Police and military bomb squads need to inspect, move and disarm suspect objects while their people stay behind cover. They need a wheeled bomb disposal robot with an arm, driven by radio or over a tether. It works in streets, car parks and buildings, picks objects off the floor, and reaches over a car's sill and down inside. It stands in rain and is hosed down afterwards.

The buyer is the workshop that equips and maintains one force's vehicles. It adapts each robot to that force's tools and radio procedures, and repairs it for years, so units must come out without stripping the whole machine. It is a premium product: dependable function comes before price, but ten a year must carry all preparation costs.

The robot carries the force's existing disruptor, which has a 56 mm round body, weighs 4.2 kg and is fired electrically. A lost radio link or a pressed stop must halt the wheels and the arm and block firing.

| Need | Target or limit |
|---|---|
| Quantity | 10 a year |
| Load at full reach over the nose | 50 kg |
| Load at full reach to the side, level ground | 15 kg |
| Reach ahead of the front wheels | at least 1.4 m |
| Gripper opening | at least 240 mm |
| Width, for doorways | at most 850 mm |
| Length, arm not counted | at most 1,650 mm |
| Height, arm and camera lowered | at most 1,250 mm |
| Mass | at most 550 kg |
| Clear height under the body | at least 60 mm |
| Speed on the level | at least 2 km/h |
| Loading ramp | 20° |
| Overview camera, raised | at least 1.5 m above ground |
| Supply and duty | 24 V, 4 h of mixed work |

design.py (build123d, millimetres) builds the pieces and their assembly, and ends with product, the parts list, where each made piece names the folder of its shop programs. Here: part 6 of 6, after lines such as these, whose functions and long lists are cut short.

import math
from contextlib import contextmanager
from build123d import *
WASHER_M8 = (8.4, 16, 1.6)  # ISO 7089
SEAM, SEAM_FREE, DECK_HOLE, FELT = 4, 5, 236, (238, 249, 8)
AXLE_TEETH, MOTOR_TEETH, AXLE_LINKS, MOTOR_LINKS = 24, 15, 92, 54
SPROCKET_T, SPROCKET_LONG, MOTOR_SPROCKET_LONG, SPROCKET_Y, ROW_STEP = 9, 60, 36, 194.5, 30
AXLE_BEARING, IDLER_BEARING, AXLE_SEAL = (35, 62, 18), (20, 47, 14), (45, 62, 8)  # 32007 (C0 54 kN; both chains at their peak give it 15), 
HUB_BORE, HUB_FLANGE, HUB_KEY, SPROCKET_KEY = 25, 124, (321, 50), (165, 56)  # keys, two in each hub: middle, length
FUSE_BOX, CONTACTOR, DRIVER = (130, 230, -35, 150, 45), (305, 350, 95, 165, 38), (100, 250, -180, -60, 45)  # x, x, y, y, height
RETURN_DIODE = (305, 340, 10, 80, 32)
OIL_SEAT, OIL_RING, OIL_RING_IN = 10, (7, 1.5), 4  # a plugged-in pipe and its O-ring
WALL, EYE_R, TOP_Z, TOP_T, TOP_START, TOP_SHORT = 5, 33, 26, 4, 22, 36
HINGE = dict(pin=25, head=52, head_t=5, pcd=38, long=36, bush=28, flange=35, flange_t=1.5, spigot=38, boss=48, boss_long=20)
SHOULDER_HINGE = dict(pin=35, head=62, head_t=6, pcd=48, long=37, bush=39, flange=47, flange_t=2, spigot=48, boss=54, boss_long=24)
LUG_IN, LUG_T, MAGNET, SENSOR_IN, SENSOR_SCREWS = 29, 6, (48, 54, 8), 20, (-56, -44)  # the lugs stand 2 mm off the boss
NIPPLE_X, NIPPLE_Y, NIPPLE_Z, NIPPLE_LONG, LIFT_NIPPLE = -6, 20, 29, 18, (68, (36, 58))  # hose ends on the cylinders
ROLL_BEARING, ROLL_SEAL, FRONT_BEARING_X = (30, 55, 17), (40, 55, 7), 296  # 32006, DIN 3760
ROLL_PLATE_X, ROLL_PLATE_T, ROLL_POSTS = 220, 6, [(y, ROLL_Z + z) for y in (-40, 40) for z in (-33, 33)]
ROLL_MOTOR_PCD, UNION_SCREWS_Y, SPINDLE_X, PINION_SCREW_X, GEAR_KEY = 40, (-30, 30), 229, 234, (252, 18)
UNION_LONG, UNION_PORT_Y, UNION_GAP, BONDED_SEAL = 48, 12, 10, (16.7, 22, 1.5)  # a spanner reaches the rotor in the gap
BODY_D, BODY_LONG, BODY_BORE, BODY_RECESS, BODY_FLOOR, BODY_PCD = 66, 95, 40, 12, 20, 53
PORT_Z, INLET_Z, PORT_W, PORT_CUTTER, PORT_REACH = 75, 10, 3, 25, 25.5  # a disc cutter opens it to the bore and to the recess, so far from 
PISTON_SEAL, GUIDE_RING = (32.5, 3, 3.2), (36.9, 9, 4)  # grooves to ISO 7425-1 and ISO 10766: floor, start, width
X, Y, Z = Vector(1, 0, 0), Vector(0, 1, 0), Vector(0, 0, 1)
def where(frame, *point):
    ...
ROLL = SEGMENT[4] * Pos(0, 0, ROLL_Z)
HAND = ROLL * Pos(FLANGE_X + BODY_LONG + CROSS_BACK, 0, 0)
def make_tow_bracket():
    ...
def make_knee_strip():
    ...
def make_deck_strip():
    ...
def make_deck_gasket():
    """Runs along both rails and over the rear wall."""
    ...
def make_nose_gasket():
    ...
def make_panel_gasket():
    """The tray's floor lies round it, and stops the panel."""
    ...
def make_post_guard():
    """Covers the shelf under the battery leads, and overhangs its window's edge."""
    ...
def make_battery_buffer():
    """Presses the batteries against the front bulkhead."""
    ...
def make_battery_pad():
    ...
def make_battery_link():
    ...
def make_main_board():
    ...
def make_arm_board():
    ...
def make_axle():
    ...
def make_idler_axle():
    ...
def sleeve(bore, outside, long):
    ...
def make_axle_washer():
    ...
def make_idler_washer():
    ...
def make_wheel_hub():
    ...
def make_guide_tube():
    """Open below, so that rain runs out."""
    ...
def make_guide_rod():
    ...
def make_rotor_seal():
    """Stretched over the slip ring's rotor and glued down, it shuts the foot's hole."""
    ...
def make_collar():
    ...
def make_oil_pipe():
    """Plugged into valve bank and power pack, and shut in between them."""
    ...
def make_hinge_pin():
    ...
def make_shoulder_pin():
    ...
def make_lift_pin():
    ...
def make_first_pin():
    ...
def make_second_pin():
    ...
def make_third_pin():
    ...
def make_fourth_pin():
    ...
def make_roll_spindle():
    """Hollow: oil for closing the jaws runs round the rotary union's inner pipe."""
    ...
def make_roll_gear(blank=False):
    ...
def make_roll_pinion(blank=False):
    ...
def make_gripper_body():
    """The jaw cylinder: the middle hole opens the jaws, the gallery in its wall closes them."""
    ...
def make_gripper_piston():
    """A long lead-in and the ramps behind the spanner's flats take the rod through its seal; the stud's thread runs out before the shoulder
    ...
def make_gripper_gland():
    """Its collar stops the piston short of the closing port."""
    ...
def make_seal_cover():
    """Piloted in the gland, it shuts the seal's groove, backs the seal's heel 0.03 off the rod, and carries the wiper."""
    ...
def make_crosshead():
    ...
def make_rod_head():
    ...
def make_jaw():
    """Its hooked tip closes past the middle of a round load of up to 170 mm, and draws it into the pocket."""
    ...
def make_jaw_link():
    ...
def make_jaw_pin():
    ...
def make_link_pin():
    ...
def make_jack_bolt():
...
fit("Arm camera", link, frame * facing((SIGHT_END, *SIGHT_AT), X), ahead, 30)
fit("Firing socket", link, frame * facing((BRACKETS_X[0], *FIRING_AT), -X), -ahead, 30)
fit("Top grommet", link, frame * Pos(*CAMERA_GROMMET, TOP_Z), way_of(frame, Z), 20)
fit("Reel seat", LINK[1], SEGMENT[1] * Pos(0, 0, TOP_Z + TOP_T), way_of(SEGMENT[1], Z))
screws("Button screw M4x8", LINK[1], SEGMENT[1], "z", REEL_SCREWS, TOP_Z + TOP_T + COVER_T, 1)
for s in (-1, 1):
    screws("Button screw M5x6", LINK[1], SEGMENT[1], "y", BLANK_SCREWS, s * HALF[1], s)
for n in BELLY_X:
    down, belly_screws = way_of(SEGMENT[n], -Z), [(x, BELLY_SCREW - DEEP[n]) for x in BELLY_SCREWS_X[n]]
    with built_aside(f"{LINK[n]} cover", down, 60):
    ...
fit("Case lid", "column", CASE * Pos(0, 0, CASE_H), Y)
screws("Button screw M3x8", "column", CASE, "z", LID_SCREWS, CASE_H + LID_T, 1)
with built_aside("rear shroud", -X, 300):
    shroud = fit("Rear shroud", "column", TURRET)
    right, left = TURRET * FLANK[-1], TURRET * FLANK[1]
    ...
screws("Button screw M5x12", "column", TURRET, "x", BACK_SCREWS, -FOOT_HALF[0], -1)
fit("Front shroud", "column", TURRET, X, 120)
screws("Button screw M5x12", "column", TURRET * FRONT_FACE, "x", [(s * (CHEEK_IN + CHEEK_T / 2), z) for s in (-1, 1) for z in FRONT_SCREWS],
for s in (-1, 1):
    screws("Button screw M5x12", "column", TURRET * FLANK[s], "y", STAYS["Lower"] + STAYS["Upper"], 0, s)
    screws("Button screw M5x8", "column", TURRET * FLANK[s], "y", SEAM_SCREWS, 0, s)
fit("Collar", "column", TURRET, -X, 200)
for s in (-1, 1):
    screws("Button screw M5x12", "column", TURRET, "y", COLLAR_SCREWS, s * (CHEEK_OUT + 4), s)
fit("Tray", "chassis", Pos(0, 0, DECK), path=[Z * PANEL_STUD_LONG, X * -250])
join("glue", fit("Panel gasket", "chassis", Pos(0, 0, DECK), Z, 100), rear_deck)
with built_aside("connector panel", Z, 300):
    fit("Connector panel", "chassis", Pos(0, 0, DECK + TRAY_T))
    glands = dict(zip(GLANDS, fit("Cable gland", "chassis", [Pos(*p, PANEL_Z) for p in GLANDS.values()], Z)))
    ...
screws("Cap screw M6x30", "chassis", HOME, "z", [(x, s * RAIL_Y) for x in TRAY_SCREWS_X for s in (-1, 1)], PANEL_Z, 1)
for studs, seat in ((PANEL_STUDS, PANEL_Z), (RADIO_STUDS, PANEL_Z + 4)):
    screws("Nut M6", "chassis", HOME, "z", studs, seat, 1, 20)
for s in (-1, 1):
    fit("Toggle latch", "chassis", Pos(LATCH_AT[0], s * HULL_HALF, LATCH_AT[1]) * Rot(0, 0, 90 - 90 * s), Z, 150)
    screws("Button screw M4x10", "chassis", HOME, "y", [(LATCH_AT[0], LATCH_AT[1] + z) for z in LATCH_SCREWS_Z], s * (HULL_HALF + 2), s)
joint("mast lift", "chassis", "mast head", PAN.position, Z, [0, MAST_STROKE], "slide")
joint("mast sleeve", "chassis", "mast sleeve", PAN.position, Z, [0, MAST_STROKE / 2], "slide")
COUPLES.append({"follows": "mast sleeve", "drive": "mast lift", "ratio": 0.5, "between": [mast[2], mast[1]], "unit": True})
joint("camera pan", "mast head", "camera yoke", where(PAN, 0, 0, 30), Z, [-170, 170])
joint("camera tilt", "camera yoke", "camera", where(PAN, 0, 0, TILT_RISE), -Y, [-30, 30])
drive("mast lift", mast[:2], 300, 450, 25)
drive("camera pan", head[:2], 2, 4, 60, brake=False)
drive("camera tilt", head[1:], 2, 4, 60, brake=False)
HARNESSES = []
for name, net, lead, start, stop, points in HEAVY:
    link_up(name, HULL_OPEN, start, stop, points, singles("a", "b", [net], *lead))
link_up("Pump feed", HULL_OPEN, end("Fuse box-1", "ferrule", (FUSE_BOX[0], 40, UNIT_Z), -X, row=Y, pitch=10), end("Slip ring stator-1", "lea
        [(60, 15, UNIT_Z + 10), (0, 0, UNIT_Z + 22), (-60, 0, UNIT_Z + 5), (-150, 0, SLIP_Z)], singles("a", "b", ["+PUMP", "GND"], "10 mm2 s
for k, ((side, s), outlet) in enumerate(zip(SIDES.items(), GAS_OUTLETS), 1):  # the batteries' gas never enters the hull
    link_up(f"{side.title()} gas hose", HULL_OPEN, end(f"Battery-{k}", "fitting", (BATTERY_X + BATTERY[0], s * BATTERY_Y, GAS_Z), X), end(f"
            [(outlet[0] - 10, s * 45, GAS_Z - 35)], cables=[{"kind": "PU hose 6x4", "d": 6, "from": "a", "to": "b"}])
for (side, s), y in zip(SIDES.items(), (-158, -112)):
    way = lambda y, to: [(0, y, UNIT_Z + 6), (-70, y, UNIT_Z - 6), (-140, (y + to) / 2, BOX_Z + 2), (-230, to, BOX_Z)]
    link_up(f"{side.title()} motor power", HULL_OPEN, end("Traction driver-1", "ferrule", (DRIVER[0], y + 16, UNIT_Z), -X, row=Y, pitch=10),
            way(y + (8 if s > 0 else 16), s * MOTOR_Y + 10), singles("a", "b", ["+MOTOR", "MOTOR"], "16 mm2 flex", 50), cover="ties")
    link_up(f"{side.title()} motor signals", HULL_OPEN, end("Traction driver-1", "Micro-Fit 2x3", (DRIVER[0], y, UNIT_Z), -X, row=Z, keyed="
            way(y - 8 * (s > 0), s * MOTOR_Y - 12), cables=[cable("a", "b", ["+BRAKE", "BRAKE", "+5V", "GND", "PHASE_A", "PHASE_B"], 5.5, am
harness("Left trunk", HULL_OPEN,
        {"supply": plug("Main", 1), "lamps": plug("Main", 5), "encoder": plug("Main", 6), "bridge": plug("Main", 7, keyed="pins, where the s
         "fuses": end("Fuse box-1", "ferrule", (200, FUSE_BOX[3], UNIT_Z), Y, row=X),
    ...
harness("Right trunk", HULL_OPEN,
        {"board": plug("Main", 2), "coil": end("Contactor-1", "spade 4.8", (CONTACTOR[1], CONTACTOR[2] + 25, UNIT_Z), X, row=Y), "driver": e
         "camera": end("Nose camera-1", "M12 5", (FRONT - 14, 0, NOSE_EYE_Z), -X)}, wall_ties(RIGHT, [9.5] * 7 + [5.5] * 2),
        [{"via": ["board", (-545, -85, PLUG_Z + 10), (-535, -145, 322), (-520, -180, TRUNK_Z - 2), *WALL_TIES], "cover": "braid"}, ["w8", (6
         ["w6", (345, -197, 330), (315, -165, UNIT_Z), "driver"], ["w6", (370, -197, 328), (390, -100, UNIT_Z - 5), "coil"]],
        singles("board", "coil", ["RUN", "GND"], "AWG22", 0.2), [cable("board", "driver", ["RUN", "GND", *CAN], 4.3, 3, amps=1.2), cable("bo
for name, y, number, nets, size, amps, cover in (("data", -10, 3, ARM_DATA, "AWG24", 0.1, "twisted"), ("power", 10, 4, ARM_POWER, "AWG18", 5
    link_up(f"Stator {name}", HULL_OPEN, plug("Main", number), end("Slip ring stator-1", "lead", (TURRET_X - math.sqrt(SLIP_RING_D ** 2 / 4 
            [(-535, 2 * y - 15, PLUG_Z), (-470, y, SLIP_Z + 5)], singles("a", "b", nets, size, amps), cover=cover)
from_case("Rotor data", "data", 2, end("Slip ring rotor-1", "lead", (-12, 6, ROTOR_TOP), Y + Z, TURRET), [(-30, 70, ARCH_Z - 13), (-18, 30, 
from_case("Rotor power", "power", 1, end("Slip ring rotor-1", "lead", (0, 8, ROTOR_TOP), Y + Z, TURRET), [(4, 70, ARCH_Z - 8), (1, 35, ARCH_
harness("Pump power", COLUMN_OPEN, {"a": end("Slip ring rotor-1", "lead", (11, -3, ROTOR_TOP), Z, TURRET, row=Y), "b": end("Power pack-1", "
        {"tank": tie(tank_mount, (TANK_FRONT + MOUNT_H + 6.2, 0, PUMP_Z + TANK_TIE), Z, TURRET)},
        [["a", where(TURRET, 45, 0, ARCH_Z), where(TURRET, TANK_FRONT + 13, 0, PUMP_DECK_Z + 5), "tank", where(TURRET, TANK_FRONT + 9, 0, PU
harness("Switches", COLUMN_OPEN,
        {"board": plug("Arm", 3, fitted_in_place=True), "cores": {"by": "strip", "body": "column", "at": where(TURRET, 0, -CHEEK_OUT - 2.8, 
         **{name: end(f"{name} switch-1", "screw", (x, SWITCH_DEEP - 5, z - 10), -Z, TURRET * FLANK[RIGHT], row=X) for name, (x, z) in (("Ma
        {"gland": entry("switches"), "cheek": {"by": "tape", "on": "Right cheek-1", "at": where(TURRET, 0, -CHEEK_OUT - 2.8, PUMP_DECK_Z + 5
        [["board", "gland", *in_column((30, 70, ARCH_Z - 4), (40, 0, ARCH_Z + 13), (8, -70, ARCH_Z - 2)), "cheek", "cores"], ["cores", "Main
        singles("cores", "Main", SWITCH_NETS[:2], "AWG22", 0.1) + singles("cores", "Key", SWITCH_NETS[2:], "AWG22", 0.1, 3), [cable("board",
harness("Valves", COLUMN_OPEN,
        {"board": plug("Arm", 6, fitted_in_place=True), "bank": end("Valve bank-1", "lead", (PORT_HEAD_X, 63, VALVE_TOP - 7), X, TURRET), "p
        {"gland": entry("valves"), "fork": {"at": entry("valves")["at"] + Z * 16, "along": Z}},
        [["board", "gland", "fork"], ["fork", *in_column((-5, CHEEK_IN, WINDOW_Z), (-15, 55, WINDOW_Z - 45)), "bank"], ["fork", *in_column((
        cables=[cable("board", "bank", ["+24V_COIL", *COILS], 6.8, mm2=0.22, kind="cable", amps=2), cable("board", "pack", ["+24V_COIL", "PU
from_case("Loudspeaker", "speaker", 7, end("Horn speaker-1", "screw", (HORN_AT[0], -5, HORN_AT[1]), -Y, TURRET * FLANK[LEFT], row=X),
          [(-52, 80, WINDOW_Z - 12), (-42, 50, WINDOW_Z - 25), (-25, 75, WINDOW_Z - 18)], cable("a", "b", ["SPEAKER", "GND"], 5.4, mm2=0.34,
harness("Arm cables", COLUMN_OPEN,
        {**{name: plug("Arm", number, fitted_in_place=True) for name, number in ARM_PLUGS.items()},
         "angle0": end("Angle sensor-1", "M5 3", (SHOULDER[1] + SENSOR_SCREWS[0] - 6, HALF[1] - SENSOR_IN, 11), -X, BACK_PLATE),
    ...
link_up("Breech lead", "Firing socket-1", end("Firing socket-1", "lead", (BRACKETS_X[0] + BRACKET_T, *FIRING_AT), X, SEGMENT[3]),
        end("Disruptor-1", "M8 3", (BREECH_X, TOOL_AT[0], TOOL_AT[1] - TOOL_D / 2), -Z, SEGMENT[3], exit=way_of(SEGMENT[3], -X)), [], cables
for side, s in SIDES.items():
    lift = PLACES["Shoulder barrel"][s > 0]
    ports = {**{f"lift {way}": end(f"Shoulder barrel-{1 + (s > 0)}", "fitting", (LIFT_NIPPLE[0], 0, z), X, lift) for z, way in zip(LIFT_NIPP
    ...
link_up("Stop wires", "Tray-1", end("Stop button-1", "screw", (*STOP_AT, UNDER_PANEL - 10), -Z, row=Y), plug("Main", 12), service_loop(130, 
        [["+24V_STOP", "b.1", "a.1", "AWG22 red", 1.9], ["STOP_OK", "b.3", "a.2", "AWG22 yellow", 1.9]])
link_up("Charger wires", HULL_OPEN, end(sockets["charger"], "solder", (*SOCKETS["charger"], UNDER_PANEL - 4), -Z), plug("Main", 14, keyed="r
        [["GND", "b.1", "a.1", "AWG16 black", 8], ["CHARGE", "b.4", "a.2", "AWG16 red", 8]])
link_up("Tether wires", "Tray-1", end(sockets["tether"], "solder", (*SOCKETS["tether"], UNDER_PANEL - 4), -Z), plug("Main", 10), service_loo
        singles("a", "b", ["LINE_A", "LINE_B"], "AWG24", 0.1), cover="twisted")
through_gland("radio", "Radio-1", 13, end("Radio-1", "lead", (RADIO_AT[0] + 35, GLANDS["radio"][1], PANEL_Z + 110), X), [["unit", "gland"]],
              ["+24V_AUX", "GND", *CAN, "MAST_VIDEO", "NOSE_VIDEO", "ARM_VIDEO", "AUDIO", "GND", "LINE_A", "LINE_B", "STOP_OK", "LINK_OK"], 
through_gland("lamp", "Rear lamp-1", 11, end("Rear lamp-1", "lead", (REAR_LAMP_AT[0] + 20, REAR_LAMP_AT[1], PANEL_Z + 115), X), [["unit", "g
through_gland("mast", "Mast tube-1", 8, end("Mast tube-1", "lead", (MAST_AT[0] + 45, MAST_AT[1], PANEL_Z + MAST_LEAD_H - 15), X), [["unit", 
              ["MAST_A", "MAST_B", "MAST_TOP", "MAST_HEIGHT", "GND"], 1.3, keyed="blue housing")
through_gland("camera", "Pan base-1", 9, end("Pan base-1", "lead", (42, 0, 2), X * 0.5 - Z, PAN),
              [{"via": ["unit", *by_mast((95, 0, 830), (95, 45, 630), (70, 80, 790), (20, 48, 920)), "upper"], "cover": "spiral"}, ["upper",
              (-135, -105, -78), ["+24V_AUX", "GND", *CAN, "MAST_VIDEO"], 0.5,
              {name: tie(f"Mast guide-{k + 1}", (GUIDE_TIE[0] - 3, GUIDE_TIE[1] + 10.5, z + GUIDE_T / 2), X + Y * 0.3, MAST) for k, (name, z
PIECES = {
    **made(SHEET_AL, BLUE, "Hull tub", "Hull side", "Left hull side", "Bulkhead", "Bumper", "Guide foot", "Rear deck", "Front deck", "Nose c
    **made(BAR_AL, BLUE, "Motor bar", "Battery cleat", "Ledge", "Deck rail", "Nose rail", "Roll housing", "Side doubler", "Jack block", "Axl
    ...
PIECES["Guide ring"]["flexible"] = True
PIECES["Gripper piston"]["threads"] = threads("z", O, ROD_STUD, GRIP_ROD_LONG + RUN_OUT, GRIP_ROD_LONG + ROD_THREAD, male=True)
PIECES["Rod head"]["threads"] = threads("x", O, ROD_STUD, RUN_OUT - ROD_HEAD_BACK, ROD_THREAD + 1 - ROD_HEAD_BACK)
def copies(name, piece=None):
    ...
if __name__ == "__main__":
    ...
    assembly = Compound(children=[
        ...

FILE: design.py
        *copies("Oil pipe", make_oil_pipe()),  # Oil pipe
        *copies("Wheel hub", make_wheel_hub()),  # Wheel hub
        *copies("Axle washer", make_axle_washer()),  # Axle washer
        *copies("Idler washer", make_idler_washer()),  # Idler washer
        *copies("Axle", make_axle()),  # Axle
        *copies("Idler axle", make_idler_axle()),  # Idler axle
        *copies("Hinge pin", make_hinge_pin()),  # Hinge pin
        *copies("Shoulder pin", make_shoulder_pin()),  # Shoulder pin
        *copies("Lift pin", make_lift_pin()),  # Lift pin
        *copies("First pin", make_first_pin()),  # First pin
        *copies("Second pin", make_second_pin()),  # Second pin
        *copies("Third pin", make_third_pin()),  # Third pin
        *copies("Fourth pin", make_fourth_pin()),  # Fourth pin
        *copies("Roll spindle", make_roll_spindle()),  # Roll spindle
        *copies("Rod head", make_rod_head()),  # Rod head
        *copies("Jaw pin", make_jaw_pin()),  # Jaw pin
        *copies("Link pin", make_link_pin()),  # Link pin
        *copies("Roll gear", make_roll_gear()),  # Roll gear
        *copies("Roll pinion", make_roll_pinion()),  # Roll pinion
        *copies("Gripper body", make_gripper_body()),  # Gripper body
        *copies("Crosshead", make_crosshead()),  # Crosshead
        *copies("Gripper piston", make_gripper_piston()),  # Gripper piston
        *copies("Jaw", make_jaw()),  # Jaw
        *copies("Jaw link", make_jaw_link()),  # Jaw link
        *copies("Tow bracket", make_tow_bracket()),  # Tow bracket
        *copies("Guide tube", make_guide_tube()),  # Guide tube
        *copies("Gripper gland", make_gripper_gland()),  # Gripper gland
        *copies("Seal cover", make_seal_cover()),  # Seal cover
        *copies("Battery link", make_battery_link()),  # Battery link
        *copies("Deck gasket", make_deck_gasket()),  # Deck gasket
        *copies("Nose gasket", make_nose_gasket()),  # Nose gasket
        *copies("Panel gasket", make_panel_gasket()),  # Panel gasket
        *copies("Knee strip", make_knee_strip()),  # Knee strip
        *copies("Deck strip", make_deck_strip()),  # Deck strip
        *copies("Battery pad", make_battery_pad()),  # Battery pad
        *copies("Battery buffer", make_battery_buffer()),  # Battery buffer
        *copies("Post guard", make_post_guard()),  # Post guard
        *copies("Rotor seal", make_rotor_seal()),  # Rotor seal
        *copies("Guide rod", make_guide_rod()),  # Guide rod
        *copies("Collar", make_collar()),  # Collar
        *copies("Main board", make_main_board()),  # Main board
        *copies("Arm board", make_arm_board()),  # Arm board
        *copies("Axle bearing cup", make_taper_ring(AXLE_BEARING, outer=True)),  # Axle bearing cup
        *copies("Axle bearing cone", make_taper_ring(AXLE_BEARING, outer=False)),  # Axle bearing cone
        *copies("Idler bearing outer ring", make_bearing_ring(IDLER_BEARING, outer=True)),  # Idler bearing outer ring
        *copies("Idler bearing inner ring", make_bearing_ring(IDLER_BEARING, outer=False)),  # Idler bearing inner ring
        *copies("Roll bearing cup", make_taper_ring(ROLL_BEARING, outer=True)),  # Roll bearing cup
        *copies("Roll bearing cone", make_taper_ring(ROLL_BEARING, outer=False)),  # Roll bearing cone
        *copies("Axle seal", make_lip_seal(*AXLE_SEAL)),  # Axle seal
        *copies("Roll seal", make_lip_seal(*ROLL_SEAL)),  # Roll seal
        *copies("Rod seal", make_rod_seal()),  # Rod seal
        *copies("Rod wiper", make_rod_wiper()),  # Rod wiper
        *copies("Piston seal", sleeve(PISTON_SEAL[0], BODY_BORE + 0.4, PISTON_SEAL[2])),  # Piston seal
        *copies("Guide ring", make_guide_ring()),  # Guide ring
        *copies("Bonded seal", sleeve(*BONDED_SEAL)),  # Bonded seal
        *copies("Sealing plug", make_sealing_plug()),  # Sealing plug
        *copies("Hinge bush", make_bush(HINGE)),  # Hinge bush
        *copies("Shoulder bush", make_bush(SHOULDER_HINGE)),  # Shoulder bush
        *copies("Key 8x7x56", make_key(SPROCKET_KEY[1])),  # Key 8x7x56
        *copies("Key 8x7x50", make_key(HUB_KEY[1])),  # Key 8x7x50
        *copies("Key 8x7x18", make_key(GEAR_KEY[1])),  # Key 8x7x18
        *copies("Spindle nut", make_round_nut()),  # Spindle nut
        *copies("Switch nut", make_nut(22, 27, 5)),  # Switch nut
        *copies("Gland nut", make_nut(16, 20, 4)),  # Gland nut
        *copies("Standoff", make_standoff()),  # Standoff
        *copies("Top grommet", make_grommet(TOP_T)),  # Top grommet
        *copies("Pad eye", make_pad_eye()),  # Pad eye
        *copies("Felt ring", sleeve(*FELT)),  # Felt ring
        *copies("Vent", make_vent()),  # Vent
        *copies("Drain valve", make_drain_valve()),  # Drain valve
        *copies("Gas outlet", make_gas_outlet()),  # Gas outlet
        *copies("Toggle latch", make_toggle_latch()),  # Toggle latch
        *copies("Tie mount", make_tie_mount()),  # Tie mount
        *copies("Tyre", make_tyre()),  # Tyre
        *copies("Idler tyre", make_idler_tyre()),  # Idler tyre
        *copies("Axle sprocket", make_sprocket(AXLE_TEETH, 55, SPROCKET_LONG, 2)),  # Axle sprocket
        *copies("Motor sprocket", make_sprocket(MOTOR_TEETH, 55, MOTOR_SPROCKET_LONG, 1)),  # Motor sprocket
        *copies("Axle chain", make_chain(AXLE_CHAIN)),  # Axle chain
        *copies("Motor chain", make_chain(MOTOR_CHAIN)),  # Motor chain
        *copies("Traction motor", make_traction_motor()),  # Traction motor
        *copies("Traction shaft", make_traction_shaft()),  # Traction shaft
        *copies("Slew housing", make_slew_housing()),  # Slew housing
        *copies("Slew ring", make_slew_ring()),  # Slew ring
        *copies("Slew worm", make_slew_worm()),  # Slew worm
        *copies("Slip ring stator", make_slip_ring_stator()),  # Slip ring stator
        *copies("Slip ring rotor", make_slip_ring_rotor()),  # Slip ring rotor
        *copies("Power pack", make_power_pack()),  # Power pack
        *copies("Valve bank", make_valve_bank()),  # Valve bank
        *copies("Shoulder barrel", make_barrel(0)),  # Shoulder barrel
        *copies("Shoulder ram", make_ram(0)),  # Shoulder ram
        *copies("First elbow barrel", make_barrel(1)),  # First elbow barrel
        *copies("First elbow ram", make_ram(1)),  # First elbow ram
        *copies("Second elbow barrel", make_barrel(2)),  # Second elbow barrel
        *copies("Second elbow ram", make_ram(2)),  # Second elbow ram
        *copies("Wrist pitch barrel", make_barrel(3)),  # Wrist pitch barrel
        *copies("Wrist pitch ram", make_ram(3)),  # Wrist pitch ram
        *copies("Roll motor", make_roll_motor()),  # Roll motor
        *copies("Roll motor shaft", make_roll_motor_shaft()),  # Roll motor shaft
        *copies("Union housing", make_union_housing()),  # Union housing
        *copies("Union rotor", make_union_rotor()),  # Union rotor
        *copies("Battery", make_battery()),  # Battery
        *copies("Post fuse", make_post_fuse()),  # Post fuse
        *copies("Isolator", make_isolator()),  # Isolator
        *copies("Fuse box", make_power_unit(FUSE_BOX)),  # Fuse box
        *copies("Contactor", make_power_unit(CONTACTOR)),  # Contactor
        *copies("Return diode", make_power_unit(RETURN_DIODE)),  # Return diode
        *copies("Traction driver", make_power_unit(DRIVER)),  # Traction driver
        *copies("Nose camera", make_nose_camera()),  # Nose camera
        *copies("Head lamp", make_head_lamp()),  # Head lamp
        *copies("Deck lamp", make_deck_lamp()),  # Deck lamp
        *copies("Rear lamp", make_rear_lamp()),  # Rear lamp
        *copies("Radio", make_radio()),  # Radio
        *copies("Magnet ring", sleeve(*MAGNET)),  # Magnet ring
        *copies("Angle sensor", make_angle_sensor()),  # Angle sensor
        *copies("Cable gland", make_cable_gland(16)),  # Cable gland
        *copies("Small gland", make_cable_gland(12)),  # Small gland
        *copies("Multiple gland", make_cable_gland(20)),  # Multiple gland
        *copies("Aerial", make_aerial()),  # Aerial
        *copies("Panel socket", make_panel_socket(24)),  # Panel socket
        *copies("Tether socket", make_panel_socket(18)),  # Tether socket
        *copies("Stop button", make_stop_button()),  # Stop button
        *copies("Main switch", make_panel_switch(66, 74)),  # Main switch
        *copies("Main switch knob", make_switch_knob(38)),  # Main switch knob
        *copies("Key switch", make_panel_switch(38, 46)),  # Key switch
        *copies("Key switch knob", make_switch_knob(26)),  # Key switch knob
        *copies("Horn speaker", make_horn_speaker()),  # Horn speaker
        *copies("Mast sleeve", make_mast_sleeve()),  # Mast sleeve
        *copies("Mast tube", make_mast_tube()),  # Mast tube
        *copies("Mast rod", make_mast_rod()),  # Mast rod
        *copies("Pan base", make_pan_base()),  # Pan base
        *copies("Pan yoke", make_pan_yoke()),  # Pan yoke
        *copies("Mast camera", make_mast_camera()),  # Mast camera
        *copies("Arm camera", make_arm_camera()),  # Arm camera
        *copies("Disruptor", make_disruptor()),  # Disruptor
        *copies("Firing socket", make_firing_socket()),  # Firing socket
        *copies("Jack bolt M8x45", make_jack_bolt()),  # Jack bolt M8x45
        *copies("Nut M6", make_nut(6, 10, 5.2)),  # Nut M6
        *copies("Nut M8", make_nut(8, 13, 6.8)),  # Nut M8
        *copies("Nut M10", make_nut(10, 16, 8.4)),  # Nut M10
        *copies("Washer M8", sleeve(*WASHER_M8)),  # Washer M8
        *copies("E-clip", make_e_clip()),  # E-clip
        *copies("Pilot O-ring", make_o_ring(36, 2)),  # Pilot O-ring
        *copies("Gland O-ring", make_o_ring(35, 3)),  # Gland O-ring
        *copies("Pipe O-ring", make_o_ring(*OIL_RING)),  # Pipe O-ring
        *copies("Clinch nut", make_clinch_nut()),  # Clinch nut
        *copies("Clinch stud", make_clinch_stud()),  # Clinch stud
        *copies("Button screw M3x8"),  # Button screw M3x8
        *copies("Button screw M4x8"),  # Button screw M4x8
        *copies("Button screw M4x10"),  # Button screw M4x10
        *copies("Button screw M4x16"),  # Button screw M4x16
        *copies("Button screw M5x6"),  # Button screw M5x6
        *copies("Button screw M5x8"),  # Button screw M5x8
        *copies("Button screw M5x10"),  # Button screw M5x10
        *copies("Button screw M5x12"),  # Button screw M5x12
        *copies("Button screw M5x16"),  # Button screw M5x16
        *copies("Button screw M5x20"),  # Button screw M5x20
        *copies("Button screw M6x12"),  # Button screw M6x12
        *copies("Button screw M6x16"),  # Button screw M6x16
        *copies("Button screw M6x20"),  # Button screw M6x20
        *copies("Button screw M8x20"),  # Button screw M8x20
        *copies("Button screw M10x25"),  # Button screw M10x25

        *copies("Cap screw M3x6"),  # Cap screw M3x6
        *copies("Cap screw M4x8"),  # Cap screw M4x8
        *copies("Cap screw M4x12"),  # Cap screw M4x12
        *copies("Cap screw M4x20"),  # Cap screw M4x20
        *copies("Cap screw M5x16"),  # Cap screw M5x16
        *copies("Cap screw M5x25"),  # Cap screw M5x25
        *copies("Cap screw M6x20"),  # Cap screw M6x20
        *copies("Cap screw M6x25"),  # Cap screw M6x25
        *copies("Cap screw M6x30"),  # Cap screw M6x30
        *copies("Cap screw M6x55"),  # Cap screw M6x55
        *copies("Cap screw M8x20"),  # Cap screw M8x20
        *copies("Cap screw M8x25"),  # Cap screw M8x25
        *copies("Cap screw M8x35"),  # Cap screw M8x35
        *copies("Cap screw M12x30"),  # Cap screw M12x30
        *copies("Cap screw M12x40"),  # Cap screw M12x40
        *copies("Set screw M4x5"),  # Set screw M4x5
        *copies("Set screw M5x8"),  # Set screw M5x8
        *copies("Set screw M8x25"),  # Set screw M8x25
        *copies("Sunk screw M5x10"),  # Sunk screw M5x10
        *copies("Sunk screw M5x16"),  # Sunk screw M5x16
        *copies("Sunk screw M6x16"),  # Sunk screw M6x16
    ])

    product = {
        "name": "AUNAV bomb disposal robot",
        "yearly": 10,
        "pieces": PIECES,
        "bodies": BODIES,
        "joins": JOINS,
        "joints": JOINTS,
        "loops": LOOPS,
        "couples": COUPLES,
        "drives": DRIVES,
        "rolls": {"along": X, "wheels": WHEELS},
        # From the sum of both lift cylinders' pressures (however they share the load), the joints' angles and the hull's tilt the controller stops any move that would use over four fifths of the righting moment:
        # 50 kg at full reach over the nose; stretched to the side, 15 kg on level ground
        "tools": [{"on": "Crosshead-1", "at": where(HAND, 120, 0, 0), "payload_kg": 50}],
        "harnesses": HARNESSES,
        "order": STEPS[0],
        "show": [{"move": {"roll": 400, "mast lift": 450, "grip": 25}, "seconds": 1.5},
                 {"move": {"shoulder": 32, "first elbow": -42, "second elbow": -28, "wrist pitch": -30, "gripper roll": 90, "camera tilt": -18}, "seconds": 2},
                 {"move": {"grip": -3}, "seconds": 0.7},
                 {"move": {"shoulder": 62, "first elbow": -60, "turret": 45, "camera pan": 45, "camera tilt": 0}, "seconds": 1.5},
                 {"move": {"roll": 0}, "seconds": 1}],
        "spec": {"grams": 450000, "volts": 24, "run_hours": 4,
                 "flows": [{"of": "hydraulic oil", "bar": RELIEF_BAR, "in": where(ROLL, ROLL_PLATE_X - UNION_LONG - NIPPLE_LONG + 2, s * UNION_PORT_Y, 0), "out": where(body_at, 15, 0, z)}
                           for s, z in ((-1, BODY_FLOOR + 1), (1, PORT_Z))]},  # to both sides of the jaws' piston
    }
